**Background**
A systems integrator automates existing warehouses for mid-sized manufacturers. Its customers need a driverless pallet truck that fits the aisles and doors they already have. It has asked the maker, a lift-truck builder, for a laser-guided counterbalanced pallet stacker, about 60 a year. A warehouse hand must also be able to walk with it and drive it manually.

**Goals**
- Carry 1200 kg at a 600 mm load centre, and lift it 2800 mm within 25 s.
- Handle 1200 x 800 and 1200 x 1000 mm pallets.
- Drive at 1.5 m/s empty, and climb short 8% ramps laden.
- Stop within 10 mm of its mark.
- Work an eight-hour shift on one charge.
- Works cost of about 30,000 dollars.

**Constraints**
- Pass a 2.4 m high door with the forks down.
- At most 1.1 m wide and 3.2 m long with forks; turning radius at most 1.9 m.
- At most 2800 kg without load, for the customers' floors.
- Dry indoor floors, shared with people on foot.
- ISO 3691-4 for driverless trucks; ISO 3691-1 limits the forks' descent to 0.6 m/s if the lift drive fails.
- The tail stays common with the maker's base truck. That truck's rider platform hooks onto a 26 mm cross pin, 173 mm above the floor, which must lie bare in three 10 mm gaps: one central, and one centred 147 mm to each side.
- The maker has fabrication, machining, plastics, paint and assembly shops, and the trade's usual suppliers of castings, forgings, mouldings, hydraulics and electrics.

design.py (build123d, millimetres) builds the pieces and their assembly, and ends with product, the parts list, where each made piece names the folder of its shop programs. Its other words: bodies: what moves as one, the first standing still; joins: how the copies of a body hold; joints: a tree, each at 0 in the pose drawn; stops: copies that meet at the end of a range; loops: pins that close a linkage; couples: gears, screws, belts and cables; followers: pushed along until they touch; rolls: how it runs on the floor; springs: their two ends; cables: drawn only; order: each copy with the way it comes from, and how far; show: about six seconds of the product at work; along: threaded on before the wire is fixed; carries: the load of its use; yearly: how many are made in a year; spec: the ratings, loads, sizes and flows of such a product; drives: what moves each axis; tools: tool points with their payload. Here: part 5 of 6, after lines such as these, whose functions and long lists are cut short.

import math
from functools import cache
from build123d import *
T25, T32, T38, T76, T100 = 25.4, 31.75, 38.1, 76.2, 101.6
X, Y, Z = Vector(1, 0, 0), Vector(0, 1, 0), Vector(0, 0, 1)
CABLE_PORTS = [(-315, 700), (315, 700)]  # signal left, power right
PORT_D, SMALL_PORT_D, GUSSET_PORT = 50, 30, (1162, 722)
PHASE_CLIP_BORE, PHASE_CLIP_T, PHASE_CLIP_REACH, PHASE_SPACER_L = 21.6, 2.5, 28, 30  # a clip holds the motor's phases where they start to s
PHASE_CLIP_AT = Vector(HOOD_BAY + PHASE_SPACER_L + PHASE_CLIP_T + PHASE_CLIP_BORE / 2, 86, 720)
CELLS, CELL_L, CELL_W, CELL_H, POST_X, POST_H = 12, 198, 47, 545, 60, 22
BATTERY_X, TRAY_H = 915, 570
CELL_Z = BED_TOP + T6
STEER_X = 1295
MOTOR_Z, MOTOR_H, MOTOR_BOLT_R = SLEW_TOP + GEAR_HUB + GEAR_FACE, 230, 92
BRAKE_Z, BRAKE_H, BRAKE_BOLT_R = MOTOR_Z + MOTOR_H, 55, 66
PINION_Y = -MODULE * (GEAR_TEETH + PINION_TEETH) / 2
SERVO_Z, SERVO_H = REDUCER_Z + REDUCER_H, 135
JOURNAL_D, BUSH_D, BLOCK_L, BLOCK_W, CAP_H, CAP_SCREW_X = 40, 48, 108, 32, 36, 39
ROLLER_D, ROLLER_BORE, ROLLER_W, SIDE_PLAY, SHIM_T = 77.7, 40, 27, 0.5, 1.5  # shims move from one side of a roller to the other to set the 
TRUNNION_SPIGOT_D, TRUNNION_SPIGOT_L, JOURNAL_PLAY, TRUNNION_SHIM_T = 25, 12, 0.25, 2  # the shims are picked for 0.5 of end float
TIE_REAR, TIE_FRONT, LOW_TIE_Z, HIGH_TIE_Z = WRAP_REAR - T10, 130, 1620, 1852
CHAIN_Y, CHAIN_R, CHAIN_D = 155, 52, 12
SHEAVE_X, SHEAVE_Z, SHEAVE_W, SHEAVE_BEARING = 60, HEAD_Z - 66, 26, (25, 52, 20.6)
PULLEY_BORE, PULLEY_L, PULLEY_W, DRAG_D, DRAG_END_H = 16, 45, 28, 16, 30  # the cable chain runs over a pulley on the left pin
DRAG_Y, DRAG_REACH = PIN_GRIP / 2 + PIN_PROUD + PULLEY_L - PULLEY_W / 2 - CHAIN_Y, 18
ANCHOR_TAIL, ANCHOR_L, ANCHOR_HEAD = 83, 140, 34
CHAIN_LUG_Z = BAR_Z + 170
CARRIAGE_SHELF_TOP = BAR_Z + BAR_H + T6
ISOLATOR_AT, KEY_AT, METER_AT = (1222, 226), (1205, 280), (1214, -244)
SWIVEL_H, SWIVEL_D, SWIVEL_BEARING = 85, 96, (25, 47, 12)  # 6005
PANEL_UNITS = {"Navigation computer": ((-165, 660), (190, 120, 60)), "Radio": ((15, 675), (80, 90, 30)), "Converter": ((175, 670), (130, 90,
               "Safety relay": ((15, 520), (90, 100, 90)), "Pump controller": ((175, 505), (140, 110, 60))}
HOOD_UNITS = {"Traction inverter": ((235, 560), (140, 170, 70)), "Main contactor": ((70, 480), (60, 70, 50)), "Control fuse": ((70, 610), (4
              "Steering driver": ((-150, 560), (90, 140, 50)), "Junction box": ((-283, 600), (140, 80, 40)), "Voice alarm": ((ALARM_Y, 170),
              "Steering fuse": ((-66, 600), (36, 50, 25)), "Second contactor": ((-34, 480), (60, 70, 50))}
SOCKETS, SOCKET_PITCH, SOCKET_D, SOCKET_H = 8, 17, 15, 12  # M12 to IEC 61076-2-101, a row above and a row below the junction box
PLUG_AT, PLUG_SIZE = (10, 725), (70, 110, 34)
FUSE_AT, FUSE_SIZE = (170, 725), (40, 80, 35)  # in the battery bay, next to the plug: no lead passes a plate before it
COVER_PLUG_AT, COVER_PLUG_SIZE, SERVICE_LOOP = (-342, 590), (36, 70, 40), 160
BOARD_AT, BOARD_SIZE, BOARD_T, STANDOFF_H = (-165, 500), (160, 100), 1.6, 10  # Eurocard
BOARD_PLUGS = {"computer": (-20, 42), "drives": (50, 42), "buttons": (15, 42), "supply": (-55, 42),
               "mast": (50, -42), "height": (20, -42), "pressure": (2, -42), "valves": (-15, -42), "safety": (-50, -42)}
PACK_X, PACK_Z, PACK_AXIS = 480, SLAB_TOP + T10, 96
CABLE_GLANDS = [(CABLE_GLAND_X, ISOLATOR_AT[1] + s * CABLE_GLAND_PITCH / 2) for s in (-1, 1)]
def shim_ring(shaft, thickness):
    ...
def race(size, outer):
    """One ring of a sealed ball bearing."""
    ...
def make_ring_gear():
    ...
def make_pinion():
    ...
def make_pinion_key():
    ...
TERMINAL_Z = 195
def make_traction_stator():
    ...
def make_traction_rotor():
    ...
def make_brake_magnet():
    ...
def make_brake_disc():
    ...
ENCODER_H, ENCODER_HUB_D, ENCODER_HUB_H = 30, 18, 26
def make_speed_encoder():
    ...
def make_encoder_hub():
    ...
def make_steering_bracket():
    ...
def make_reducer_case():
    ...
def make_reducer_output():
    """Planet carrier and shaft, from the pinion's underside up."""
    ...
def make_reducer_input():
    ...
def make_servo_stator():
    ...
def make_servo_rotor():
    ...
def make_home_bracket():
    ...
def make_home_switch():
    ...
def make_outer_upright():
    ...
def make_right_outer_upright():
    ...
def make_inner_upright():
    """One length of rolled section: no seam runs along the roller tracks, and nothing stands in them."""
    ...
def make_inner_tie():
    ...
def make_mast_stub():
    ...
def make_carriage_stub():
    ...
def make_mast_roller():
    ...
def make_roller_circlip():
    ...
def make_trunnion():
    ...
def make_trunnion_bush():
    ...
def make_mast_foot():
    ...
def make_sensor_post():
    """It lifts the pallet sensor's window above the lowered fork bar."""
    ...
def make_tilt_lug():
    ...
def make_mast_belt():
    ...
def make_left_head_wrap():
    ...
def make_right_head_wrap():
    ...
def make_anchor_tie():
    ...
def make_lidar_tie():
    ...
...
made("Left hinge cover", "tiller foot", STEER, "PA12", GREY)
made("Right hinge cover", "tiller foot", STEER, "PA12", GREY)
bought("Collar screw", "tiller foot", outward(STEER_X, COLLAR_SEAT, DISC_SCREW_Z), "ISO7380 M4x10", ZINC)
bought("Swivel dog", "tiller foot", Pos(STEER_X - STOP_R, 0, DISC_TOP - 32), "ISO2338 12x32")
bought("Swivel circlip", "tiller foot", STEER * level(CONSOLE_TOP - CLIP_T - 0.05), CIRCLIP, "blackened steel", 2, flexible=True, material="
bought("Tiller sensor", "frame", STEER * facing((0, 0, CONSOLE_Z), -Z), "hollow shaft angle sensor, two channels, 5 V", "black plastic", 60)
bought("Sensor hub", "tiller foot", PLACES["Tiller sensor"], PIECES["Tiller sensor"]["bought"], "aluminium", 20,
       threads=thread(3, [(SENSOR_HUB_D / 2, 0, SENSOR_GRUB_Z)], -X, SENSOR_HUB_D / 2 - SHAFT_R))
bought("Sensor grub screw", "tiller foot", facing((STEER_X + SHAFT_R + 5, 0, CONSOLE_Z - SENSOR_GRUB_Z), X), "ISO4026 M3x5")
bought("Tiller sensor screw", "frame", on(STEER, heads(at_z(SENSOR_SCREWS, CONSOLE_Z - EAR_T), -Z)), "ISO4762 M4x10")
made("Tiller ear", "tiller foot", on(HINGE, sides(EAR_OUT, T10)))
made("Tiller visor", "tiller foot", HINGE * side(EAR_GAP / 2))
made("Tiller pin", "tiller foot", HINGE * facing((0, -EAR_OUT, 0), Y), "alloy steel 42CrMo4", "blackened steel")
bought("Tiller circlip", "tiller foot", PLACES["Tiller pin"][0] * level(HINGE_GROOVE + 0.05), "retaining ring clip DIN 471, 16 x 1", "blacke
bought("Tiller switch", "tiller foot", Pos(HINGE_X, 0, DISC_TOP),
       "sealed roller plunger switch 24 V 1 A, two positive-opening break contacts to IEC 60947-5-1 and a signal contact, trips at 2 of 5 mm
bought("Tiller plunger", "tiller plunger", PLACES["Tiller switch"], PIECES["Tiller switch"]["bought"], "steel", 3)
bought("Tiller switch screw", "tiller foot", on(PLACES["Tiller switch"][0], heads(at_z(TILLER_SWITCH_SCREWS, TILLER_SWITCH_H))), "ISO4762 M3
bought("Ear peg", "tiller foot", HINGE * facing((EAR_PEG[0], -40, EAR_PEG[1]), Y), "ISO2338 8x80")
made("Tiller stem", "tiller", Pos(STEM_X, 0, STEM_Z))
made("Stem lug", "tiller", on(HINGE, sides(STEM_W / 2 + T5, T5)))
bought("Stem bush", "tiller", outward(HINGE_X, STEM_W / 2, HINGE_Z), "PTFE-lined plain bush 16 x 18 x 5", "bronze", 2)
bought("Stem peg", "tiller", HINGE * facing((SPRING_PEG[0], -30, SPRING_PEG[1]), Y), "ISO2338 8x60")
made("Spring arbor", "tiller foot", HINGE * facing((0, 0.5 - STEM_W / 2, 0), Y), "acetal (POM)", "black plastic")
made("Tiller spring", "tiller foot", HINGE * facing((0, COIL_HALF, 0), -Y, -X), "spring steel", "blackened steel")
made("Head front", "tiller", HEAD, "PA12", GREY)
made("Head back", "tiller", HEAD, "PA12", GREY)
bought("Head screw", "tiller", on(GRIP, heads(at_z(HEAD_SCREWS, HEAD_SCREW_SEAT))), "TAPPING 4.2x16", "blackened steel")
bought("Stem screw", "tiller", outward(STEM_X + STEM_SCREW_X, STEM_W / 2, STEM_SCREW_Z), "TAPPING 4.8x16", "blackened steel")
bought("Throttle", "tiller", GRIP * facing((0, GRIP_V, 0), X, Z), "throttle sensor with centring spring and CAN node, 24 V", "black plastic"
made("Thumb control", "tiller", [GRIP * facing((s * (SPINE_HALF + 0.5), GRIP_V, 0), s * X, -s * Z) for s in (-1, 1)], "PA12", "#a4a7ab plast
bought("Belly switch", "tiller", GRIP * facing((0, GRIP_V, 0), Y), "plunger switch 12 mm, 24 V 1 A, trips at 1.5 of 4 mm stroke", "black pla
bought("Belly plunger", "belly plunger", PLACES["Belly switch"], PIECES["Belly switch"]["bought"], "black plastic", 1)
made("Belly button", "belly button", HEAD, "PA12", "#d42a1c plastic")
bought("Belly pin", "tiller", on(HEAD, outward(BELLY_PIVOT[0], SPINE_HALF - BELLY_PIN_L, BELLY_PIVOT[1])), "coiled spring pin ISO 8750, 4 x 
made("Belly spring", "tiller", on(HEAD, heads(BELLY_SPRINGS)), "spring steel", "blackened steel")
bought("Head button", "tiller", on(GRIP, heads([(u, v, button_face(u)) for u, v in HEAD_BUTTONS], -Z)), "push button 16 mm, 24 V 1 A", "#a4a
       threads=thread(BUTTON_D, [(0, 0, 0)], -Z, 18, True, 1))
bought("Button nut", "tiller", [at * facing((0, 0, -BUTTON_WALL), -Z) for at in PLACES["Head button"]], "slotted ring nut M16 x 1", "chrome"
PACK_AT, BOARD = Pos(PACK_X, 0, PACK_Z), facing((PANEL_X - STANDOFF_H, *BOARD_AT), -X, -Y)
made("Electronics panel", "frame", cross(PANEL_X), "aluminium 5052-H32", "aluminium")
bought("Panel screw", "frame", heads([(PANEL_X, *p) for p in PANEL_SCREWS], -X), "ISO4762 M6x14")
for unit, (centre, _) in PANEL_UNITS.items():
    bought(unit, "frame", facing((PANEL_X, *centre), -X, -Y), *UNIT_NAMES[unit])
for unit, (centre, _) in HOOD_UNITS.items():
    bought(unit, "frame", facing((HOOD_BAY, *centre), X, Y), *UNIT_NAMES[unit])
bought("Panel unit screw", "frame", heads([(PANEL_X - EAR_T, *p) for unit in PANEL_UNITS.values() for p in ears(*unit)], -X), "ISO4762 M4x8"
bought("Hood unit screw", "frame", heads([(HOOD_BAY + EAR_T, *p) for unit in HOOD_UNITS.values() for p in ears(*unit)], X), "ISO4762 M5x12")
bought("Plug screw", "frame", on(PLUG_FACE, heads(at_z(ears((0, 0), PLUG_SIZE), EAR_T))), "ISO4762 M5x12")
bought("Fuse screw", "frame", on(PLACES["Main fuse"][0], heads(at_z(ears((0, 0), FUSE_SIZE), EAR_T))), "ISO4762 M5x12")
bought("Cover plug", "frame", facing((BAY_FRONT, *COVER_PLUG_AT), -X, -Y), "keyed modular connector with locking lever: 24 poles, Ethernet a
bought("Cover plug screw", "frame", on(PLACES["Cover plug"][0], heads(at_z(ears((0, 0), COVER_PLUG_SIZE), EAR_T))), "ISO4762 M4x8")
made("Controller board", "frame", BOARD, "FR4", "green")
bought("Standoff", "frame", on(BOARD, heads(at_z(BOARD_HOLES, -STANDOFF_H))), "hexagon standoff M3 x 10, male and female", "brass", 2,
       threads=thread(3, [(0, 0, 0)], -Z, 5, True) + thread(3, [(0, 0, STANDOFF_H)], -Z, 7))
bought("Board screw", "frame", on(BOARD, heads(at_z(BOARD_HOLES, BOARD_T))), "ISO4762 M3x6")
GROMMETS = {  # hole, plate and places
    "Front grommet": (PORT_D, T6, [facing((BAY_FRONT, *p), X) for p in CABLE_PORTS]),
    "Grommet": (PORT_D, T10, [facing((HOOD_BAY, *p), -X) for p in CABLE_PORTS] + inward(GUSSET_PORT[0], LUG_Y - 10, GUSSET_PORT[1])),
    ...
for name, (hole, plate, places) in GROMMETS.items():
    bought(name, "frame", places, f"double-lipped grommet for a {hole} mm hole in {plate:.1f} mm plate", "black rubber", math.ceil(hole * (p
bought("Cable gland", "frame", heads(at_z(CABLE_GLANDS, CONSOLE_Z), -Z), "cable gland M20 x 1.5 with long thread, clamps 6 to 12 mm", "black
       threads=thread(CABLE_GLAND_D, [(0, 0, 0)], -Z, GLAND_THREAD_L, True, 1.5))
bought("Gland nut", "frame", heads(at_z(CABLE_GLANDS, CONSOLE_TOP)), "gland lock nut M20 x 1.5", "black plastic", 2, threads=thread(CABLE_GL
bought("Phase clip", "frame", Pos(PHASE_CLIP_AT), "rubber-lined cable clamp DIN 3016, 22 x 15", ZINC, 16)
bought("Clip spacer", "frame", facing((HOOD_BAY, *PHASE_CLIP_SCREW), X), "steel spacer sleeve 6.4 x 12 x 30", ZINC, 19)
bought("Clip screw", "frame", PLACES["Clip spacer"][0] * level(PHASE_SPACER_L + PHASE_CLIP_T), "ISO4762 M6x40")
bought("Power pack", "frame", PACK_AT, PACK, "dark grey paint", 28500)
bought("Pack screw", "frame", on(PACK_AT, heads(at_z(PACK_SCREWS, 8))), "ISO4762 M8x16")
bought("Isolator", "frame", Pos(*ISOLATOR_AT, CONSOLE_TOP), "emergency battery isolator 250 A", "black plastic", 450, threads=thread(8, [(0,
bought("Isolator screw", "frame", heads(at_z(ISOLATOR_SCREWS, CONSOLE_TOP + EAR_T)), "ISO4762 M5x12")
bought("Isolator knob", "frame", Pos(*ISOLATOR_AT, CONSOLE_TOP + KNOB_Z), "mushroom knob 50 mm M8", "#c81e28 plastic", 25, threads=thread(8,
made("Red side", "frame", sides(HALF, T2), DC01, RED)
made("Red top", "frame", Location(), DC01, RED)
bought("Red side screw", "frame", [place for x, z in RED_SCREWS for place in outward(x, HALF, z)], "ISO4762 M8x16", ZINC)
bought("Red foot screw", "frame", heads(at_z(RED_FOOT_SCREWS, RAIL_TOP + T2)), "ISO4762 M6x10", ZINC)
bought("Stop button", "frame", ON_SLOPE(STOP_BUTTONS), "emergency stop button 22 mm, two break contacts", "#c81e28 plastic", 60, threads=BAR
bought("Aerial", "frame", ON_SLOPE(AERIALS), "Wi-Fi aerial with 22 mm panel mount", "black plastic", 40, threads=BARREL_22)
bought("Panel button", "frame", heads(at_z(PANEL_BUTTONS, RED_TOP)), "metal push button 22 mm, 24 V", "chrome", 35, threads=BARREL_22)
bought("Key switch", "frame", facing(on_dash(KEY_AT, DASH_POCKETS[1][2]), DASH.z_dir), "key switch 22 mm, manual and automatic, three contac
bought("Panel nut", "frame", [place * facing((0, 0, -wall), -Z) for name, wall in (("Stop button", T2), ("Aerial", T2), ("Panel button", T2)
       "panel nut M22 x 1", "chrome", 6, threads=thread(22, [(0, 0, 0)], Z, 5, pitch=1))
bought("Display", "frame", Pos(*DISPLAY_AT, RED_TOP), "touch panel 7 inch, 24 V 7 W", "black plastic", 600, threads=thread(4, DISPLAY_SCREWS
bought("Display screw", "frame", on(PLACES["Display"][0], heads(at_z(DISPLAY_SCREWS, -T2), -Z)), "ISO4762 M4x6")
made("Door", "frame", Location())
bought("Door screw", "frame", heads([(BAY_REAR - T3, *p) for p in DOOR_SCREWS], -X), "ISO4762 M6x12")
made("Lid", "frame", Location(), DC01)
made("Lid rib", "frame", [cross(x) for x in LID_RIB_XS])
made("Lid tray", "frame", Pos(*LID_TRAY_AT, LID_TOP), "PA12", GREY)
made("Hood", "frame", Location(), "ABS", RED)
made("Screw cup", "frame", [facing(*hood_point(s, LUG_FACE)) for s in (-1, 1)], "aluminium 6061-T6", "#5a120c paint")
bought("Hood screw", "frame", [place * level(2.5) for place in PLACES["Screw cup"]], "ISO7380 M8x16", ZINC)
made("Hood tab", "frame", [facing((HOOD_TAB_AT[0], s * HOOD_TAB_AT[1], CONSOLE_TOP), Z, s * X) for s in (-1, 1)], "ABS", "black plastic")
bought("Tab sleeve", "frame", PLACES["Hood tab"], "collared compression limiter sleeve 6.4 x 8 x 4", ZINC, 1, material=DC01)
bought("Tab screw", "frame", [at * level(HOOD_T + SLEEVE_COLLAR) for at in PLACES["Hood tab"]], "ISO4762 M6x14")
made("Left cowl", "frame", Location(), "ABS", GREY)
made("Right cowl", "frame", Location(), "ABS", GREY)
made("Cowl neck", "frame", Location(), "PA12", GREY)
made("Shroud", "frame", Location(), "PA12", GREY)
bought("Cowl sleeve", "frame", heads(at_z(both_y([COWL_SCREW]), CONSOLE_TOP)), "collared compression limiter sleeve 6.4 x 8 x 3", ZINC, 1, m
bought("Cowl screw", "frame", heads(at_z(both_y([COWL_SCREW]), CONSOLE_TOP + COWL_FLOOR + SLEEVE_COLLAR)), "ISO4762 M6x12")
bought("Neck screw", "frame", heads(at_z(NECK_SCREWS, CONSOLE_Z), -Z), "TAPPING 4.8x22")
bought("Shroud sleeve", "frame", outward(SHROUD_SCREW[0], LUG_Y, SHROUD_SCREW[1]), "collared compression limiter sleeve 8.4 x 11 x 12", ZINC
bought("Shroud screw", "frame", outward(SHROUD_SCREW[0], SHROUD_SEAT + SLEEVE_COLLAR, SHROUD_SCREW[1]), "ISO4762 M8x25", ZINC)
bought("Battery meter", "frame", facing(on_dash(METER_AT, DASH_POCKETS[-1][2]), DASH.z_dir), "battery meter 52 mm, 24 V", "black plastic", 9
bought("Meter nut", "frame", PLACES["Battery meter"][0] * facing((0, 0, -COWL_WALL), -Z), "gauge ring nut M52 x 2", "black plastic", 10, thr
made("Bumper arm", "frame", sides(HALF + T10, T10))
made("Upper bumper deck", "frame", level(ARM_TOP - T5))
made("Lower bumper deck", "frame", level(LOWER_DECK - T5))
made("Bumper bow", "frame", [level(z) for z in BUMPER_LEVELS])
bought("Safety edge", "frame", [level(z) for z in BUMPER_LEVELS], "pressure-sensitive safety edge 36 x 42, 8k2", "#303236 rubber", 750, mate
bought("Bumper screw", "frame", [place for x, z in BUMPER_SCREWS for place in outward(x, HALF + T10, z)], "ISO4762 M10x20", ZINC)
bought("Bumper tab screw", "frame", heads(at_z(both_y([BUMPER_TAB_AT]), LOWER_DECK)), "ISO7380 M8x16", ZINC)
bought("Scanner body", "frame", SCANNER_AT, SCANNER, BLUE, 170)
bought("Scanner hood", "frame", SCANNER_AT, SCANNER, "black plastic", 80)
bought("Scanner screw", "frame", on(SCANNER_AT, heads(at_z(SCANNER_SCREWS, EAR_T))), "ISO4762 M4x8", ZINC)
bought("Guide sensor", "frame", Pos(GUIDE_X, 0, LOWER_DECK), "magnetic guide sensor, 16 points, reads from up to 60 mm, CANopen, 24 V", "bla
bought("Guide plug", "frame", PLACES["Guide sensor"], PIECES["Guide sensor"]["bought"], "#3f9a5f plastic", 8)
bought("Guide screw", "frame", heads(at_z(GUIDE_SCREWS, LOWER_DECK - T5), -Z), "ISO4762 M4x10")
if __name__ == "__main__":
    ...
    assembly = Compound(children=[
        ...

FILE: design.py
        *[at * standard(PIECES["Slewing screw"]["bought"]) for at in PLACES["Slewing screw"]],  # Slewing screw
        *[at * make_ring_gear() for at in PLACES["Ring gear"]],  # Ring gear
        *[at * standard(PIECES["Steering dog"]["bought"]) for at in PLACES["Steering dog"]],  # Steering dog
        *[at * standard(PIECES["Home target screw"]["bought"]) for at in PLACES["Home target screw"]],  # Home target screw
        *[at * standard(PIECES["Gear screw"]["bought"]) for at in PLACES["Gear screw"]],  # Gear screw
        *[at * make_traction_stator() for at in PLACES["Traction stator"]],  # Traction stator
        *[at * make_traction_rotor() for at in PLACES["Traction rotor"]],  # Traction rotor
        *[at * standard(PIECES["Motor screw"]["bought"]) for at in PLACES["Motor screw"]],  # Motor screw
        *[at * make_brake_magnet() for at in PLACES["Brake magnet"]],  # Brake magnet
        *[at * make_brake_disc() for at in PLACES["Brake disc"]],  # Brake disc
        *[at * standard(PIECES["Brake screw"]["bought"]) for at in PLACES["Brake screw"]],  # Brake screw
        *[at * make_speed_encoder() for at in PLACES["Speed encoder"]],  # Speed encoder
        *[at * make_encoder_hub() for at in PLACES["Encoder hub"]],  # Encoder hub
        *[at * standard(PIECES["Encoder screw"]["bought"]) for at in PLACES["Encoder screw"]],  # Encoder screw
        *[at * make_steering_bracket() for at in PLACES["Steering bracket"]],  # Steering bracket
        *[at * standard(PIECES["Bracket dowel"]["bought"]) for at in PLACES["Bracket dowel"]],  # Bracket dowel
        *[at * standard(PIECES["Bracket screw"]["bought"]) for at in PLACES["Bracket screw"]],  # Bracket screw
        *[at * make_reducer_case() for at in PLACES["Reducer case"]],  # Reducer case
        *[at * make_reducer_output() for at in PLACES["Reducer output"]],  # Reducer output
        *[at * make_reducer_input() for at in PLACES["Reducer input"]],  # Reducer input
        *[at * standard(PIECES["Reducer screw"]["bought"]) for at in PLACES["Reducer screw"]],  # Reducer screw
        *[at * make_pinion() for at in PLACES["Pinion"]],  # Pinion
        *[at * make_pinion_key() for at in PLACES["Pinion key"]],  # Pinion key
        *[at * standard(PIECES["Pinion grub screw"]["bought"]) for at in PLACES["Pinion grub screw"]],  # Pinion grub screw
        *[at * make_servo_stator() for at in PLACES["Servo stator"]],  # Servo stator
        *[at * make_servo_rotor() for at in PLACES["Servo rotor"]],  # Servo rotor
        *[at * standard(PIECES["Servo screw"]["bought"]) for at in PLACES["Servo screw"]],  # Servo screw
        *[at * make_home_bracket() for at in PLACES["Home bracket"]],  # Home bracket
        *[at * standard(PIECES["Home screw"]["bought"]) for at in PLACES["Home screw"]],  # Home screw
        *[at * make_home_switch() for at in PLACES["Home switch"]],  # Home switch
        *[at * standard(PIECES["Home nut"]["bought"]) for at in PLACES["Home nut"]],  # Home nut
        *[at * make_outer_upright() for at in PLACES["Outer upright"]],  # Outer upright
        *[at * make_right_outer_upright() for at in PLACES["Right outer upright"]],  # Right outer upright
        *[at * make_mast_foot() for at in PLACES["Mast foot"]],  # Mast foot
        *[at * make_tilt_lug() for at in PLACES["Tilt lug"]],  # Tilt lug
        *[at * make_sensor_post() for at in PLACES["Sensor post"]],  # Sensor post
        *[at * make_mast_belt() for at in PLACES["Mast belt"]],  # Mast belt
        *[at * make_left_head_wrap() for at in PLACES["Left head wrap"]],  # Left head wrap
        *[at * make_right_head_wrap() for at in PLACES["Right head wrap"]],  # Right head wrap
        *[at * make_anchor_tie() for at in PLACES["Anchor tie"]],  # Anchor tie
        *[at * make_lidar_tie() for at in PLACES["Lidar tie"]],  # Lidar tie
        *[at * make_trunnion() for at in PLACES["Trunnion"]],  # Trunnion
        *[at * shim_ring(JOURNAL_D, TRUNNION_SHIM_T) for at in PLACES["Trunnion shim"]],  # Trunnion shim
        *[at * make_trunnion_bush() for at in PLACES["Trunnion bush"]],  # Trunnion bush
        *[at * make_mast_stub() for at in PLACES["Mast stub"]],  # Mast stub
        *[at * shim_ring(ROLLER_BORE, SHIM_T) for at in PLACES["Roller shim"]],  # Roller shim
        *[at * shim_ring(ROLLER_BORE, SHIM_T) for at in PLACES["Outer shim"]],  # Outer shim
        *[at * make_roller_circlip() for at in PLACES["Roller circlip"]],  # Roller circlip
        *[at * make_mast_roller() for at in PLACES["Mast roller"]],  # Mast roller
        *[at * make_lift_barrel() for at in PLACES["Lift barrel"]],  # Lift barrel
        *[at * make_burst_valve() for at in PLACES["Burst valve"]],  # Burst valve
        *[at * make_lift_ram() for at in PLACES["Lift ram"]],  # Lift ram
        *[at * standard(PIECES["Barrel foot screw"]["bought"]) for at in PLACES["Barrel foot screw"]],  # Barrel foot screw
        *[at * make_barrel_sleeve() for at in PLACES["Barrel sleeve"]],  # Barrel sleeve
        *[at * standard(PIECES["Barrel lug screw"]["bought"]) for at in PLACES["Barrel lug screw"]],  # Barrel lug screw
        *[at * make_tilt_barrel() for at in PLACES["Tilt barrel"]],  # Tilt barrel
        *[at * make_tilt_rod() for at in PLACES["Tilt rod"]],  # Tilt rod
        *[at * make_lidar_shelf() for at in PLACES["Lidar shelf"]],  # Lidar shelf
        *[at * standard(PIECES["Shelf screw"]["bought"]) for at in PLACES["Shelf screw"]],  # Shelf screw
        *[at * make_lidar_base() for at in PLACES["Lidar base"]],  # Lidar base
        *[at * make_lidar_body() for at in PLACES["Lidar body"]],  # Lidar body
        *[at * make_lidar_case_screw() for at in PLACES["Lidar case screw"]],  # Lidar case screw
        *[at * make_lidar_head() for at in PLACES["Lidar head"]],  # Lidar head
        *[at * standard(PIECES["Lidar screw"]["bought"]) for at in PLACES["Lidar screw"]],  # Lidar screw
        *[at * make_lamp_base() for at in PLACES["Lamp base"]],  # Lamp base
        *[at * lamp_tier() for at in PLACES["Green lamp"]],  # Green lamp
        *[at * lamp_tier() for at in PLACES["Amber lamp"]],  # Amber lamp
        *[at * lamp_tier() for at in PLACES["Red lamp"]],  # Red lamp
        *[at * make_lamp_ring() for at in PLACES["Lamp ring"]],  # Lamp ring
        *[at * standard(PIECES["Lamp screw"]["bought"]) for at in PLACES["Lamp screw"]],  # Lamp screw
        *[at * make_height_encoder() for at in PLACES["Height encoder"]],  # Height encoder
        *[at * standard(PIECES["Height encoder screw"]["bought"]) for at in PLACES["Height encoder screw"]],  # Height encoder screw
        *[at * make_tilt_sensor() for at in PLACES["Tilt sensor"]],  # Tilt sensor
        *[at * make_pallet_sensor() for at in PLACES["Pallet sensor"]],  # Pallet sensor
        *[at * standard(PIECES["Mast sensor screw"]["bought"]) for at in PLACES["Mast sensor screw"]],  # Mast sensor screw
        *[at * make_top_switch() for at in PLACES["Top switch"]],  # Top switch
        *[at * standard(PIECES["Top switch screw"]["bought"]) for at in PLACES["Top switch screw"]],  # Top switch screw
        *[at * make_cable_tie() for at in PLACES["Cable tie"]],  # Cable tie
        *[at * make_inner_upright() for at in PLACES["Inner upright"]],  # Inner upright
        *[at * make_inner_tie() for at in PLACES["Inner tie"]],  # Inner tie
        *[at * make_inner_foot() for at in PLACES["Inner foot"]],  # Inner foot
        *[at * make_head_beam() for at in PLACES["Head beam"]],  # Head beam
        *[at * make_sheave_hanger() for at in PLACES["Sheave hanger"]],  # Sheave hanger
        *[at * make_carriage_stop() for at in PLACES["Carriage stop"]],  # Carriage stop
        *[at * standard(PIECES["Carriage stop screw"]["bought"]) for at in PLACES["Carriage stop screw"]],  # Carriage stop screw
        *[at * make_ram_shim() for at in PLACES["Ram shim"]],  # Ram shim
        *[at * make_wire_eye() for at in PLACES["Wire eye"]],  # Wire eye
        *[at * standard(PIECES["Ram bolt"]["bought"]) for at in PLACES["Ram bolt"]],  # Ram bolt
        *[at * make_sheave() for at in PLACES["Sheave"]],  # Sheave
        *[at * race(SHEAVE_BEARING, True) for at in PLACES["Sheave bearing outer"]],  # Sheave bearing outer
        *[at * race(SHEAVE_BEARING, False) for at in PLACES["Sheave bearing inner"]],  # Sheave bearing inner
        *[at * make_sheave_spacer() for at in PLACES["Sheave spacer"]],  # Sheave spacer
        *[at * make_sheave_pin() for at in PLACES["Sheave pin"]],  # Sheave pin
        *[at * make_pin_flag() for at in PLACES["Pin flag"]],  # Pin flag
        *[at * standard(PIECES["Keeper screw"]["bought"]) for at in PLACES["Keeper screw"]],  # Keeper screw
        *[at * make_cable_pulley() for at in PLACES["Cable pulley"]],  # Cable pulley
        *[at * make_pulley_screw() for at in PLACES["Pulley screw"]],  # Pulley screw
        *[at * make_clevis_pin() for at in PLACES["Clevis pin"]],  # Clevis pin
        *[at * circlip() for at in PLACES["Pin circlip"]],  # Pin circlip
        *[at * make_chain_anchor() for at in PLACES["Chain anchor"]],  # Chain anchor
        *[at * standard(PIECES["Anchor top nut"]["bought"]) for at in PLACES["Anchor top nut"]],  # Anchor top nut
        *[at * standard(PIECES["Anchor nut"]["bought"]) for at in PLACES["Anchor nut"]],  # Anchor nut
        *[at * standard(PIECES["Anchor lock nut"]["bought"]) for at in PLACES["Anchor lock nut"]],  # Anchor lock nut
        *[at * make_fork_bar() for at in PLACES["Fork bar"]],  # Fork bar
        *[at * make_carriage_side() for at in PLACES["Carriage side"]],  # Carriage side
        *[at * make_roller_bracket() for at in PLACES["Roller bracket"]],  # Roller bracket
        *[at * make_chain_lug() for at in PLACES["Chain lug"]],  # Chain lug
        *[at * make_carriage_shelf() for at in PLACES["Carriage shelf"]],  # Carriage shelf

        *[at * make_cable_chain_end() for at in PLACES["Cable chain end"]],  # Cable chain end
        *[at * make_load_sensor() for at in PLACES["Load sensor"]],  # Load sensor
        *[at * standard(PIECES["Cable chain screw"]["bought"]) for at in PLACES["Cable chain screw"]],  # Cable chain screw
        *[at * make_carriage_stub() for at in PLACES["Carriage stub"]],  # Carriage stub
        *[at * make_mast_roller() for at in PLACES["Carriage roller"]],  # Carriage roller
        *[at * make_fork() for at in PLACES["Fork"]],  # Fork
        *[at * make_fork_latch() for at in PLACES["Fork latch"]],  # Fork latch
        *[at * make_stop_washer() for at in PLACES["Stop washer"]],  # Stop washer
        *[at * standard(PIECES["Stop washer bolt"]["bought"]) for at in PLACES["Stop washer bolt"]],  # Stop washer bolt
        *[at * make_swivel_housing() for at in PLACES["Swivel housing"]],  # Swivel housing
        *[at * standard(PIECES["Swivel screw"]["bought"]) for at in PLACES["Swivel screw"]],  # Swivel screw
        *[at * race(SWIVEL_BEARING, True) for at in PLACES["Swivel bearing outer"]],  # Swivel bearing outer
        *[at * race(SWIVEL_BEARING, False) for at in PLACES["Swivel bearing inner"]],  # Swivel bearing inner
        *[at * standard(PIECES["Swivel stop"]["bought"]) for at in PLACES["Swivel stop"]],  # Swivel stop
        *[at * make_tiller_foot() for at in PLACES["Tiller foot"]],  # Tiller foot
        *[at * make_left_hinge_cover() for at in PLACES["Left hinge cover"]],  # Left hinge cover
        *[at * make_right_hinge_cover() for at in PLACES["Right hinge cover"]],  # Right hinge cover
        *[at * standard(PIECES["Collar screw"]["bought"]) for at in PLACES["Collar screw"]],  # Collar screw
        *[at * standard(PIECES["Swivel dog"]["bought"]) for at in PLACES["Swivel dog"]],  # Swivel dog
        *[at * circlip() for at in PLACES["Swivel circlip"]],  # Swivel circlip
        *[at * make_tiller_sensor() for at in PLACES["Tiller sensor"]],  # Tiller sensor
        *[at * make_sensor_hub() for at in PLACES["Sensor hub"]],  # Sensor hub
        *[at * standard(PIECES["Sensor grub screw"]["bought"]) for at in PLACES["Sensor grub screw"]],  # Sensor grub screw
        *[at * standard(PIECES["Tiller sensor screw"]["bought"]) for at in PLACES["Tiller sensor screw"]],  # Tiller sensor screw
        *[at * make_tiller_ear() for at in PLACES["Tiller ear"]],  # Tiller ear
        *[at * make_tiller_visor() for at in PLACES["Tiller visor"]],  # Tiller visor
        *[at * make_tiller_pin() for at in PLACES["Tiller pin"]],  # Tiller pin
        *[at * make_tiller_circlip() for at in PLACES["Tiller circlip"]],  # Tiller circlip
        *[at * make_tiller_switch() for at in PLACES["Tiller switch"]],  # Tiller switch
        *[at * make_tiller_plunger() for at in PLACES["Tiller plunger"]],  # Tiller plunger
        *[at * standard(PIECES["Tiller switch screw"]["bought"]) for at in PLACES["Tiller switch screw"]],  # Tiller switch screw
        *[at * standard(PIECES["Ear peg"]["bought"]) for at in PLACES["Ear peg"]],  # Ear peg
        *[at * make_tiller_stem() for at in PLACES["Tiller stem"]],  # Tiller stem
        *[at * make_stem_lug() for at in PLACES["Stem lug"]],  # Stem lug
        *[at * make_stem_bush() for at in PLACES["Stem bush"]],  # Stem bush
        *[at * standard(PIECES["Stem peg"]["bought"]) for at in PLACES["Stem peg"]],  # Stem peg
        *[at * make_spring_arbor() for at in PLACES["Spring arbor"]],  # Spring arbor
        *[at * make_tiller_spring() for at in PLACES["Tiller spring"]],  # Tiller spring
        *[at * make_head_front() for at in PLACES["Head front"]],  # Head front
        *[at * make_head_back() for at in PLACES["Head back"]],  # Head back
        *[at * standard(PIECES["Head screw"]["bought"]) for at in PLACES["Head screw"]],  # Head screw
        *[at * standard(PIECES["Stem screw"]["bought"]) for at in PLACES["Stem screw"]],  # Stem screw
        *[at * make_throttle() for at in PLACES["Throttle"]],  # Throttle
        *[at * make_thumb_control() for at in PLACES["Thumb control"]],  # Thumb control
        *[at * make_belly_switch() for at in PLACES["Belly switch"]],  # Belly switch
        *[at * make_belly_plunger() for at in PLACES["Belly plunger"]],  # Belly plunger
        *[at * make_belly_button() for at in PLACES["Belly button"]],  # Belly button
        *[at * make_belly_pin() for at in PLACES["Belly pin"]],  # Belly pin
        *[at * make_belly_spring() for at in PLACES["Belly spring"]],  # Belly spring
        *[at * make_head_button() for at in PLACES["Head button"]],  # Head button
        *[at * make_button_nut() for at in PLACES["Button nut"]],  # Button nut
        *[at * make_electronics_panel() for at in PLACES["Electronics panel"]],  # Electronics panel
        *[at * standard(PIECES["Panel screw"]["bought"]) for at in PLACES["Panel screw"]],  # Panel screw
        *[at * electric_unit(PANEL_UNITS["Navigation computer"][1], 4, fins=12) for at in PLACES["Navigation computer"]],  # Navigation computer
        *[at * electric_unit(PANEL_UNITS["Radio"][1], 4) for at in PLACES["Radio"]],  # Radio
        *[at * electric_unit(PANEL_UNITS["Converter"][1], 4, fins=8) for at in PLACES["Converter"]],  # Converter
        *[at * electric_unit(PANEL_UNITS["Safety relay"][1], 4) for at in PLACES["Safety relay"]],  # Safety relay
        *[at * electric_unit(PANEL_UNITS["Pump controller"][1], 4, fins=6) for at in PLACES["Pump controller"]],  # Pump controller
        *[at * electric_unit(HOOD_UNITS["Traction inverter"][1], 5, fins=6) for at in PLACES["Traction inverter"]],  # Traction inverter
        *[at * electric_unit(HOOD_UNITS["Main contactor"][1], 5) for at in PLACES["Main contactor"]],  # Main contactor
        *[at * electric_unit(HOOD_UNITS["Second contactor"][1], 5) for at in PLACES["Second contactor"]],  # Second contactor
        *[at * electric_unit(HOOD_UNITS["Control fuse"][1], 5) for at in PLACES["Control fuse"]],  # Control fuse
        *[at * electric_unit(HOOD_UNITS["Steering driver"][1], 5) for at in PLACES["Steering driver"]],  # Steering driver
        *[at * make_junction_box() for at in PLACES["Junction box"]],  # Junction box
        *[at * electric_unit(HOOD_UNITS["Voice alarm"][1], 5) for at in PLACES["Voice alarm"]],  # Voice alarm
        *[at * electric_unit(HOOD_UNITS["Steering fuse"][1], 5) for at in PLACES["Steering fuse"]],  # Steering fuse
        *[at * standard(PIECES["Panel unit screw"]["bought"]) for at in PLACES["Panel unit screw"]],  # Panel unit screw
        *[at * standard(PIECES["Hood unit screw"]["bought"]) for at in PLACES["Hood unit screw"]],  # Hood unit screw
        *[at * standard(PIECES["Plug screw"]["bought"]) for at in PLACES["Plug screw"]],  # Plug screw
        *[at * standard(PIECES["Fuse screw"]["bought"]) for at in PLACES["Fuse screw"]],  # Fuse screw
        *[at * electric_unit(COVER_PLUG_SIZE, 4) for at in PLACES["Cover plug"]],  # Cover plug
        *[at * standard(PIECES["Cover plug screw"]["bought"]) for at in PLACES["Cover plug screw"]],  # Cover plug screw
        *[at * make_controller_board() for at in PLACES["Controller board"]],  # Controller board
        *[at * make_standoff() for at in PLACES["Standoff"]],  # Standoff
        *[at * standard(PIECES["Board screw"]["bought"]) for at in PLACES["Board screw"]],  # Board screw
        *[at * grommet(*GROMMETS["Front grommet"][:2]) for at in PLACES["Front grommet"]],  # Front grommet
        *[at * grommet(*GROMMETS["Grommet"][:2]) for at in PLACES["Grommet"]],  # Grommet
        *[at * grommet(*GROMMETS["Small grommet"][:2]) for at in PLACES["Small grommet"]],  # Small grommet
        *[at * grommet(*GROMMETS["Tail grommet"][:2]) for at in PLACES["Tail grommet"]],  # Tail grommet
        *[at * grommet(*GROMMETS["Alarm grommet"][:2]) for at in PLACES["Alarm grommet"]],  # Alarm grommet
        *[at * grommet(*GROMMETS["Deck grommet"][:2]) for at in PLACES["Deck grommet"]],  # Deck grommet
        *[at * make_cable_gland() for at in PLACES["Cable gland"]],  # Cable gland
        *[at * make_gland_nut() for at in PLACES["Gland nut"]],  # Gland nut
        *[at * make_phase_clip() for at in PLACES["Phase clip"]],  # Phase clip
        *[at * make_clip_spacer() for at in PLACES["Clip spacer"]],  # Clip spacer
        *[at * standard(PIECES["Clip screw"]["bought"]) for at in PLACES["Clip screw"]],  # Clip screw
        *[at * make_power_pack() for at in PLACES["Power pack"]],  # Power pack
        *[at * standard(PIECES["Pack screw"]["bought"]) for at in PLACES["Pack screw"]],  # Pack screw
        *[at * make_isolator() for at in PLACES["Isolator"]],  # Isolator
        *[at * standard(PIECES["Isolator screw"]["bought"]) for at in PLACES["Isolator screw"]],  # Isolator screw
        *[at * make_isolator_knob() for at in PLACES["Isolator knob"]],  # Isolator knob
        *[at * make_red_side() for at in PLACES["Red side"]],  # Red side
        *[at * make_red_top() for at in PLACES["Red top"]],  # Red top
        *[at * standard(PIECES["Red side screw"]["bought"]) for at in PLACES["Red side screw"]],  # Red side screw
        *[at * standard(PIECES["Red foot screw"]["bought"]) for at in PLACES["Red foot screw"]],  # Red foot screw
        *[at * make_stop_button() for at in PLACES["Stop button"]],  # Stop button
        *[at * make_aerial() for at in PLACES["Aerial"]],  # Aerial
        *[at * make_panel_button() for at in PLACES["Panel button"]],  # Panel button
        *[at * make_key_switch() for at in PLACES["Key switch"]],  # Key switch
        *[at * make_panel_nut() for at in PLACES["Panel nut"]],  # Panel nut
        *[at * make_display() for at in PLACES["Display"]],  # Display
        *[at * standard(PIECES["Display screw"]["bought"]) for at in PLACES["Display screw"]],  # Display screw
        *[at * make_door() for at in PLACES["Door"]],  # Door
        *[at * standard(PIECES["Door screw"]["bought"]) for at in PLACES["Door screw"]],  # Door screw
        *[at * make_lid() for at in PLACES["Lid"]],  # Lid
        *[at * make_lid_rib() for at in PLACES["Lid rib"]],  # Lid rib
        *[at * make_lid_tray() for at in PLACES["Lid tray"]],  # Lid tray
        *[at * make_hood() for at in PLACES["Hood"]],  # Hood
        *[at * make_screw_cup() for at in PLACES["Screw cup"]],  # Screw cup
        *[at * standard(PIECES["Hood screw"]["bought"]) for at in PLACES["Hood screw"]],  # Hood screw
        *[at * make_hood_tab() for at in PLACES["Hood tab"]],  # Hood tab
        *[at * make_tab_sleeve() for at in PLACES["Tab sleeve"]],  # Tab sleeve
        *[at * standard(PIECES["Tab screw"]["bought"]) for at in PLACES["Tab screw"]],  # Tab screw
        *[at * make_left_cowl() for at in PLACES["Left cowl"]],  # Left cowl
        *[at * make_right_cowl() for at in PLACES["Right cowl"]],  # Right cowl
        *[at * make_cowl_neck() for at in PLACES["Cowl neck"]],  # Cowl neck
        *[at * make_shroud() for at in PLACES["Shroud"]],  # Shroud
        *[at * make_cowl_sleeve() for at in PLACES["Cowl sleeve"]],  # Cowl sleeve
        *[at * standard(PIECES["Cowl screw"]["bought"]) for at in PLACES["Cowl screw"]],  # Cowl screw
        *[at * standard(PIECES["Neck screw"]["bought"]) for at in PLACES["Neck screw"]],  # Neck screw
        *[at * make_shroud_sleeve() for at in PLACES["Shroud sleeve"]],  # Shroud sleeve
        *[at * standard(PIECES["Shroud screw"]["bought"]) for at in PLACES["Shroud screw"]],  # Shroud screw
        *[at * make_battery_meter() for at in PLACES["Battery meter"]],  # Battery meter
        *[at * make_meter_nut() for at in PLACES["Meter nut"]],  # Meter nut
        *[at * make_bumper_arm() for at in PLACES["Bumper arm"]],  # Bumper arm
        *[at * make_upper_bumper_deck() for at in PLACES["Upper bumper deck"]],  # Upper bumper deck
        *[at * make_lower_bumper_deck() for at in PLACES["Lower bumper deck"]],  # Lower bumper deck
        *[at * make_bumper_bow() for at in PLACES["Bumper bow"]],  # Bumper bow
        *[at * make_safety_edge() for at in PLACES["Safety edge"]],  # Safety edge
        *[at * standard(PIECES["Bumper screw"]["bought"]) for at in PLACES["Bumper screw"]],  # Bumper screw
        *[at * standard(PIECES["Bumper tab screw"]["bought"]) for at in PLACES["Bumper tab screw"]],  # Bumper tab screw
        *[at * make_scanner_body() for at in PLACES["Scanner body"]],  # Scanner body
        *[at * make_scanner_hood() for at in PLACES["Scanner hood"]],  # Scanner hood
        *[at * standard(PIECES["Scanner screw"]["bought"]) for at in PLACES["Scanner screw"]],  # Scanner screw
        *[at * make_guide_sensor() for at in PLACES["Guide sensor"]],  # Guide sensor
        *[at * make_guide_plug() for at in PLACES["Guide plug"]],  # Guide plug
        *[at * standard(PIECES["Guide screw"]["bought"]) for at in PLACES["Guide screw"]],  # Guide screw
    ])

# ---------------------------------------------------------------- joins


def join(how, first, *others):
    """Copies of one name to those of others: one to one where the counts agree, else shared out in order."""
    found = []
    for other in others:
        a, b = [[name] if name[-1].isdigit() else copies(name) for name in (first, other)]
        count = max(len(a), len(b))
        found += [[a[k * len(a) // count], b[k * len(b) // count], how] for k in range(count)]
    return found


def joins():
    welds = [
        ("Side rail", "Floor plate", "Cheek", "Front deck", "Front bulkhead", "Wheel guard", "Guard brace"),
        ("Cheek", "Axle boss", "Cross plate", "Front deck", "Trunnion saddle"), ("Floor plate", "Front bulkhead", "Rear bulkhead", "Tilt base lug"),
        ("Wheel guard", "Guard plate", "Guard brace"), ("Front bulkhead", "Side wall", "Door post", "Cover lug"), ("Side rail-1", "Side wall"), ("Side rail-2", "Door post"),
        ("Rear bulkhead", "Side wall", "Quarter panel", "Skirt", "Drive web", "Drive plate", "Tail floor", "Console", "Console gusset"),
        ("Skirt", "Side rail", "Side wall", "Quarter panel", "Drive web", "Tail floor", "Hood lug", "Platform lug", "Bumper tab"), ("Drive web", "Drive plate", "Tail floor"), ("Drive plate", "Steering stop"),
        ("Console", "Console gusset", "Shroud lug"), ("Platform pin", "Platform lug", "Long knuckle"), ("Short knuckle", "Platform lug"),
        ("Side wall", "Cover stop-1", "Cover stop-2"), ("Quarter panel", "Cover stop-3", "Cover stop-4"), ("Door post", "Cover stop-5", "Cover stop-6"),
        ("Tray floor", "Tray side", "Tray end"), ("Tray end-1", "Tray side"), ("Tray end-2", "Tray side"), ("Red top", "Red side"), ("Lid", "Lid rib"),
        ("Bumper arm", "Upper bumper deck", "Lower bumper deck"), ("Bumper bow-1", "Lower bumper deck"), ("Bumper bow-2", "Upper bumper deck"),
        ("Outer upright", "Mast foot", "Mast belt", "Trunnion-1", "Left head wrap", "Mast stub-1"), ("Right outer upright", "Mast foot", "Mast belt", "Trunnion-2", "Right head wrap", "Mast stub-2"),
        ("Left head wrap", "Anchor tie", "Lidar tie"), ("Right head wrap", "Anchor tie", "Lidar tie"), ("Mast foot", "Tilt lug", "Sensor post"),
        ("Inner upright", "Inner foot", "Inner tie", "Head beam"), ("Inner upright-1", "Mast stub-3"), ("Inner upright-2", "Mast stub-4"), ("Head beam", "Sheave hanger"),
        ("Sheave pin", "Pin flag"), ("Fork bar-1", "Carriage side", "Roller bracket"), ("Fork bar-2", "Carriage shelf", "Roller bracket"), ("Roller bracket", "Chain lug"),
        ("Roller bracket-1", "Carriage stub-1", "Carriage stub-3"), ("Roller bracket-2", "Carriage stub-2", "Carriage stub-4"),
        ("Tiller ear", "Tiller foot", "Tiller visor"), ("Tiller stem", "Stem lug")]
    presses = [
        ("Load hub", "Wheel bearing outer"), ("Mast stub", "Mast roller"), ("Carriage stub", "Carriage roller"),
        ("Sheave", "Sheave bearing outer"), ("Swivel housing", "Swivel bearing outer", "Swivel stop"), ("Tiller foot", "Swivel dog", "Swivel bearing inner"),
        ("Tiller ear", "Ear peg"), ("Stem lug", "Stem peg", "Stem bush"), ("Head front", "Belly pin"),
        ("Throttle", "Thumb control"), ("Ring gear", "Steering dog"), ("Drive plate", "Bracket dowel"),
        ("Front bulkhead", "Front grommet"), ("Rear bulkhead", "Grommet-1", "Grommet-2"), ("Console gusset-1", "Grommet-3"), ("Console gusset-2", "Grommet-4"),
        ("Console", "Small grommet-1", "Small grommet-2"), ("Skirt", "Small grommet-3"), ("Drive plate", "Tail grommet", "Alarm grommet"),
        ("Upper bumper deck", "Deck grommet-1"), ("Lower bumper deck", "Deck grommet-2")]
    # The dowel pins are m6 in reamed H7 holes, with retaining compound; they are drawn at their nominal size
    others = [("glue", "Load hub", "Load tyre"), ("glue", "Drive rim", "Drive tyre"),
              ("glue", "Hood", "Screw cup", "Hood tab"), ("glue", "Lid", "Lid tray"), ("glue", "Bumper bow", "Safety edge"), ("clamp", "Pin circlip", "Clevis pin"),
              ("clamp", "Swivel circlip", "Tiller foot"), ("clamp", "Tiller circlip", "Tiller pin"), ("clamp", "Cable tie", "Lift barrel-1"),
              *[("clamp", *held) for held in zip(copies("Roller circlip"), copies("Mast stub") + copies("Carriage stub"))],
              ("rests", "Cell", "Tray floor"), ("rests", "Tray floor", "Battery bed"), ("rests", "Lid", "Front bulkhead", "Side wall", "Door post")]
    return [j for row in [*[("weld", *w) for w in welds], *[("press", *p) for p in presses], *others] for j in join(*row)]


# ---------------------------------------------------------------- cables and hoses under the covers

def lead(d, finish, *route):
    """A cable along straight runs with bends of a little over three diameters; a body's name hands the points after it to that body.

    Power leads are single; all others have as many cores as their unit needs. Lugs and keyed plugs at the ends are left off
    """
    body, points = "frame", []
    for item in route:
        if isinstance(item, str):
            body = item
        else:
            points.append((body, leaned(item) if body in ("mast", "inner mast", "carriage") else Vector(item)))
    ways = [(b - a).normalized() for (_, a), (_, b) in zip(points, points[1:])]
    through = [(*points[0], ways[0])]
    for (body, corner), before, after in zip(points[1:], ways, ways[1:]):
        reach = 3.3 * d * math.tan(math.radians(before.get_angle(after)) / 2)
        through += [(body, corner - before * reach, before), (body, corner + after * reach, after)] if reach > 0.2 else [(body, corner, before)]
    return {"d": d, "finish": finish, "through": [[body, list(p), list(way)] for body, p, way in [*through, (*points[-1], ways[-1])]]}


def terminal(unit, end, along=0, out=0):
    """A point on a unit's upper (+1) or lower (-1) terminal strip, or so far out from it."""
    (y, z), size = {**PANEL_UNITS, **HOOD_UNITS, "Battery plug": (PLUG_AT, PLUG_SIZE), "Main fuse": (FUSE_AT, FUSE_SIZE), "Cover plug": (COVER_PLUG_AT, COVER_PLUG_SIZE)}[unit]
    return Vector((PLACES[unit][0] * level(17)).position.X, y + along, z + end * (size[1] / 2 + 6 + out))


def leaves(unit, end, along=0, out=22):
    return [terminal(unit, end, along), terminal(unit, end, along, out)]


def enters(unit, end, along=0, out=22):
    return leaves(unit, end, along, out)[::-1]


def junction(end, number, out):
    """Out of a socket of the junction box's upper (+1) or lower (-1) row."""
    return [terminal("Junction box", end, SOCKET_XS[number], SOCKET_H - 6 + reach) for reach in (0, out)]


def plug(name, out=45):
    return [(BOARD * Pos(*BOARD_PLUGS[name], BOARD_T + z)).position for z in (0, out)]


def under(name, number, out=14, depth=34):
    """The terminals of a panel device."""
    return [(PLACES[name][number - 1] * level(-z)).position for z in (depth, depth + out)]


def over_sheave(d, finish, y, fixed_z, carriage_z):
    over = [(SHEAVE_X + CHAIN_R * math.cos(a), y, SHEAVE_Z + CHAIN_R * math.sin(a), a) for a in [k * math.pi / 4 for k in range(5)]]
    return {"d": d, "finish": finish, "through": [
        ["mast", list(leaned((SHEAVE_X + CHAIN_R, y, fixed_z))), list(UP)],
        *[["inner mast", list(leaned(p)), list(UP * math.cos(a) - BACK * math.sin(a))] for *p, a in over],
        ["carriage", list(leaned((SHEAVE_X - CHAIN_R, y, carriage_z))), list(-UP)]]}


def chains():
    """Two leaf chains BL534, 49 kN to break and 6.5 kN laden, and the plastic cable chain 15 x 22 with the load sensor's lead, drawn as round cables"""
    top = ANCHOR_L + ANCHOR_HEAD - ANCHOR_TAIL
    return [*[over_sheave(CHAIN_D, "blackened steel", y, LOW_TIE_Z + top, CHAIN_LUG_Z + top) for y in (-CHAIN_Y, CHAIN_Y)],
            over_sheave(DRAG_D, "black plastic", DRAG_Y, LOW_TIE_Z + T32 + DRAG_END_H, CARRIAGE_SHELF_TOP + DRAG_END_H)]


def power_cables():
    red, black, orange = "red rubber", "black rubber", "orange rubber"
    post_x, post_z, (y, z) = BATTERY_X + POST_X, CELL_Z + CELL_H + POST_H, CABLE_PORTS[1]
    (gx, gz), (left, _), ((cx, out_y), (_, in_y)), ix = GUSSET_PORT, CABLE_PORTS[0], CABLE_GLANDS, ISOLATOR_AT[0] - 27
    links = [(BATTERY_X - POST_X * (-1) ** k, a + 13, b - 13) for k, (a, b) in enumerate(zip(CELL_YS, CELL_YS[1:]))]
    posts = [[(PACK_AT * Pos(*p, PACK_AXIS + up)).position for up in (132, 77)] for p in PUMP_POSTS]
    trefoil = [PHASE_CLIP_AT + (X * (PHASE_CLIP_BORE / 2 - 5)).rotate(Axis.Y, angle) for angle in (120, 0, -120)]
    encoder_top = BRAKE_Z + BRAKE_H + ENCODER_H
    to_motor = lambda d, along, px, pz, end, top: lead(
        d, orange if d == 10 else black, *leaves("Traction inverter", 1, along, 3.5 * d), (px, 140, pz), (px, end[1], pz),
        "steering head", (STEER_X + end[0], end[1], pz - 12), (STEER_X + end[0], end[1], top))
    from_relay = lambda k, port_z: [*leaves("Safety relay", -1, -24 - 12 * k, 18), *[(668 + 47 * k, *p) for p in ((-60, 446), (left, 446), (left, port_z))]]
    return [
        *[lead(10, black, (x, a, post_z - 8), (x, b, post_z - 8)) for x, a, b in links],
        lead(10, red, (post_x, CELL_YS[-1], post_z), (post_x, CELL_YS[-1], 820), *enters("Battery plug", 1, 12, 34)),
        lead(10, black, (post_x, CELL_YS[0], post_z), (post_x, CELL_YS[0], 820), *enters("Battery plug", 1, -12, 34)),
        lead(10, red, *leaves("Battery plug", -1, 12, 35), *enters("Main fuse", -1, 0, 50)),
        lead(10, red, *leaves("Main fuse", 1, 0, 35), (1070, y - 4, 806), (1070, y - 4, z + 13), (cx + 4, y - 4, z + 13), (cx, in_y, z + 13), (cx, in_y, 820), (ix, in_y, 820)),
        lead(10, black, *leaves("Battery plug", -1, -12, 54), (1055, y - 15, 610), (1055, y - 15, z - 4), *enters("Traction inverter", 1, 65, 45)),
        lead(10, red, (ix, out_y, 820), (cx, out_y, 820), (cx, out_y, z + 13), (gx - 13, 135, gz), *enters("Control fuse", 1, 0, 66)),
        lead(10, red, terminal("Control fuse", -1, 6), terminal("Main contactor", 1, 6)),
        lead(10, red, *leaves("Main contactor", 1, -20, 36), *enters("Second contactor", 1, 16, 36)),
        lead(10, red, *leaves("Second contactor", -1, 18, 40), *enters("Traction inverter", -1, -50, 70)),
        lead(10, red, *leaves("Traction inverter", -1, -35, 40), (1245, y + 11, 429), (1245, y + 11, z + 7), (705, y + 11, z + 7), (705, y + 11, 400), *enters("Pump controller", -1, 10, 44)),
        lead(10, black, *leaves("Traction inverter", -1, 40, 40), (1228, y + 9, 429), (1228, y + 9, z - 9), (720, y + 9, z - 9), (720, y + 9, 408), *enters("Pump controller", -1, 45, 36)),
        lead(10, red, *leaves("Pump controller", 1, 25, 38), *posts[0]), lead(10, black, *leaves("Pump controller", 1, -5, 38), *posts[1]),
        lead(5, black, terminal("Pump controller", 1, 40), terminal("Converter", -1, 40)),
        lead(5, red, *leaves("Control fuse", -1, -8, 21), (1212, 62, 543), (1212, y + 18, 543), (1212, y + 18, z - 2), (735, y + 18, z - 2), (735, y + 18, 595), *enters("Converter", -1, 52, 24)),
        lead(7, red, terminal("Second contactor", 1, -21), terminal("Steering fuse", -1, 9)),
        lead(7, red, *leaves("Steering fuse", -1, -8, 110), *enters("Steering driver", -1, 28, 25)),
        lead(7, black, *leaves("Traction inverter", -1, 55, 84), *enters("Steering driver", -1, -2, 99)),
        lead(9, orange, *leaves("Steering driver", -1, -30, 40), (STEER_X - 5, -265, 444), (STEER_X - 5, -265, SERVO_Z + 92), (STEER_X - 5, PINION_Y - 42, SERVO_Z + 92)),
        lead(5, black, *leaves("Steering driver", -1, -16, 55), (STEER_X + 7, -250, 429), (STEER_X + 7, -250, SERVO_Z + 92), (STEER_X + 7, PINION_Y - 42, SERVO_Z + 92)),
        *[to_motor(10, along, p.X, p.Z, (90, end), MOTOR_Z + TERMINAL_Z + 18) for along, p, end in zip((-22, 4, 44), trefoil, (0, 22, -22))],
        to_motor(5, -34, gx - 4, gz - 18, (47, 27), BRAKE_Z + BRAKE_H), to_motor(5, -46, gx - 11, gz - 15, (12, -18), encoder_top),
        lead(5, black, *from_relay(0, z + 12), (gx + 22, left, z + 12), (gx + 22, -225, gz - 22), (gx + 6, -150, gz - 12), (gx + 6, -60, gz - 12),
             "steering head", (STEER_X - 8, -22, gz - 28), (STEER_X - 8, -22, encoder_top)),
        lead(5, black, *from_relay(1, z - 12), (1200, left, z - 12), (STEER_X, PINION_Y - 36, z - 40), (STEER_X, PINION_Y - 36, SERVO_Z + 104))]
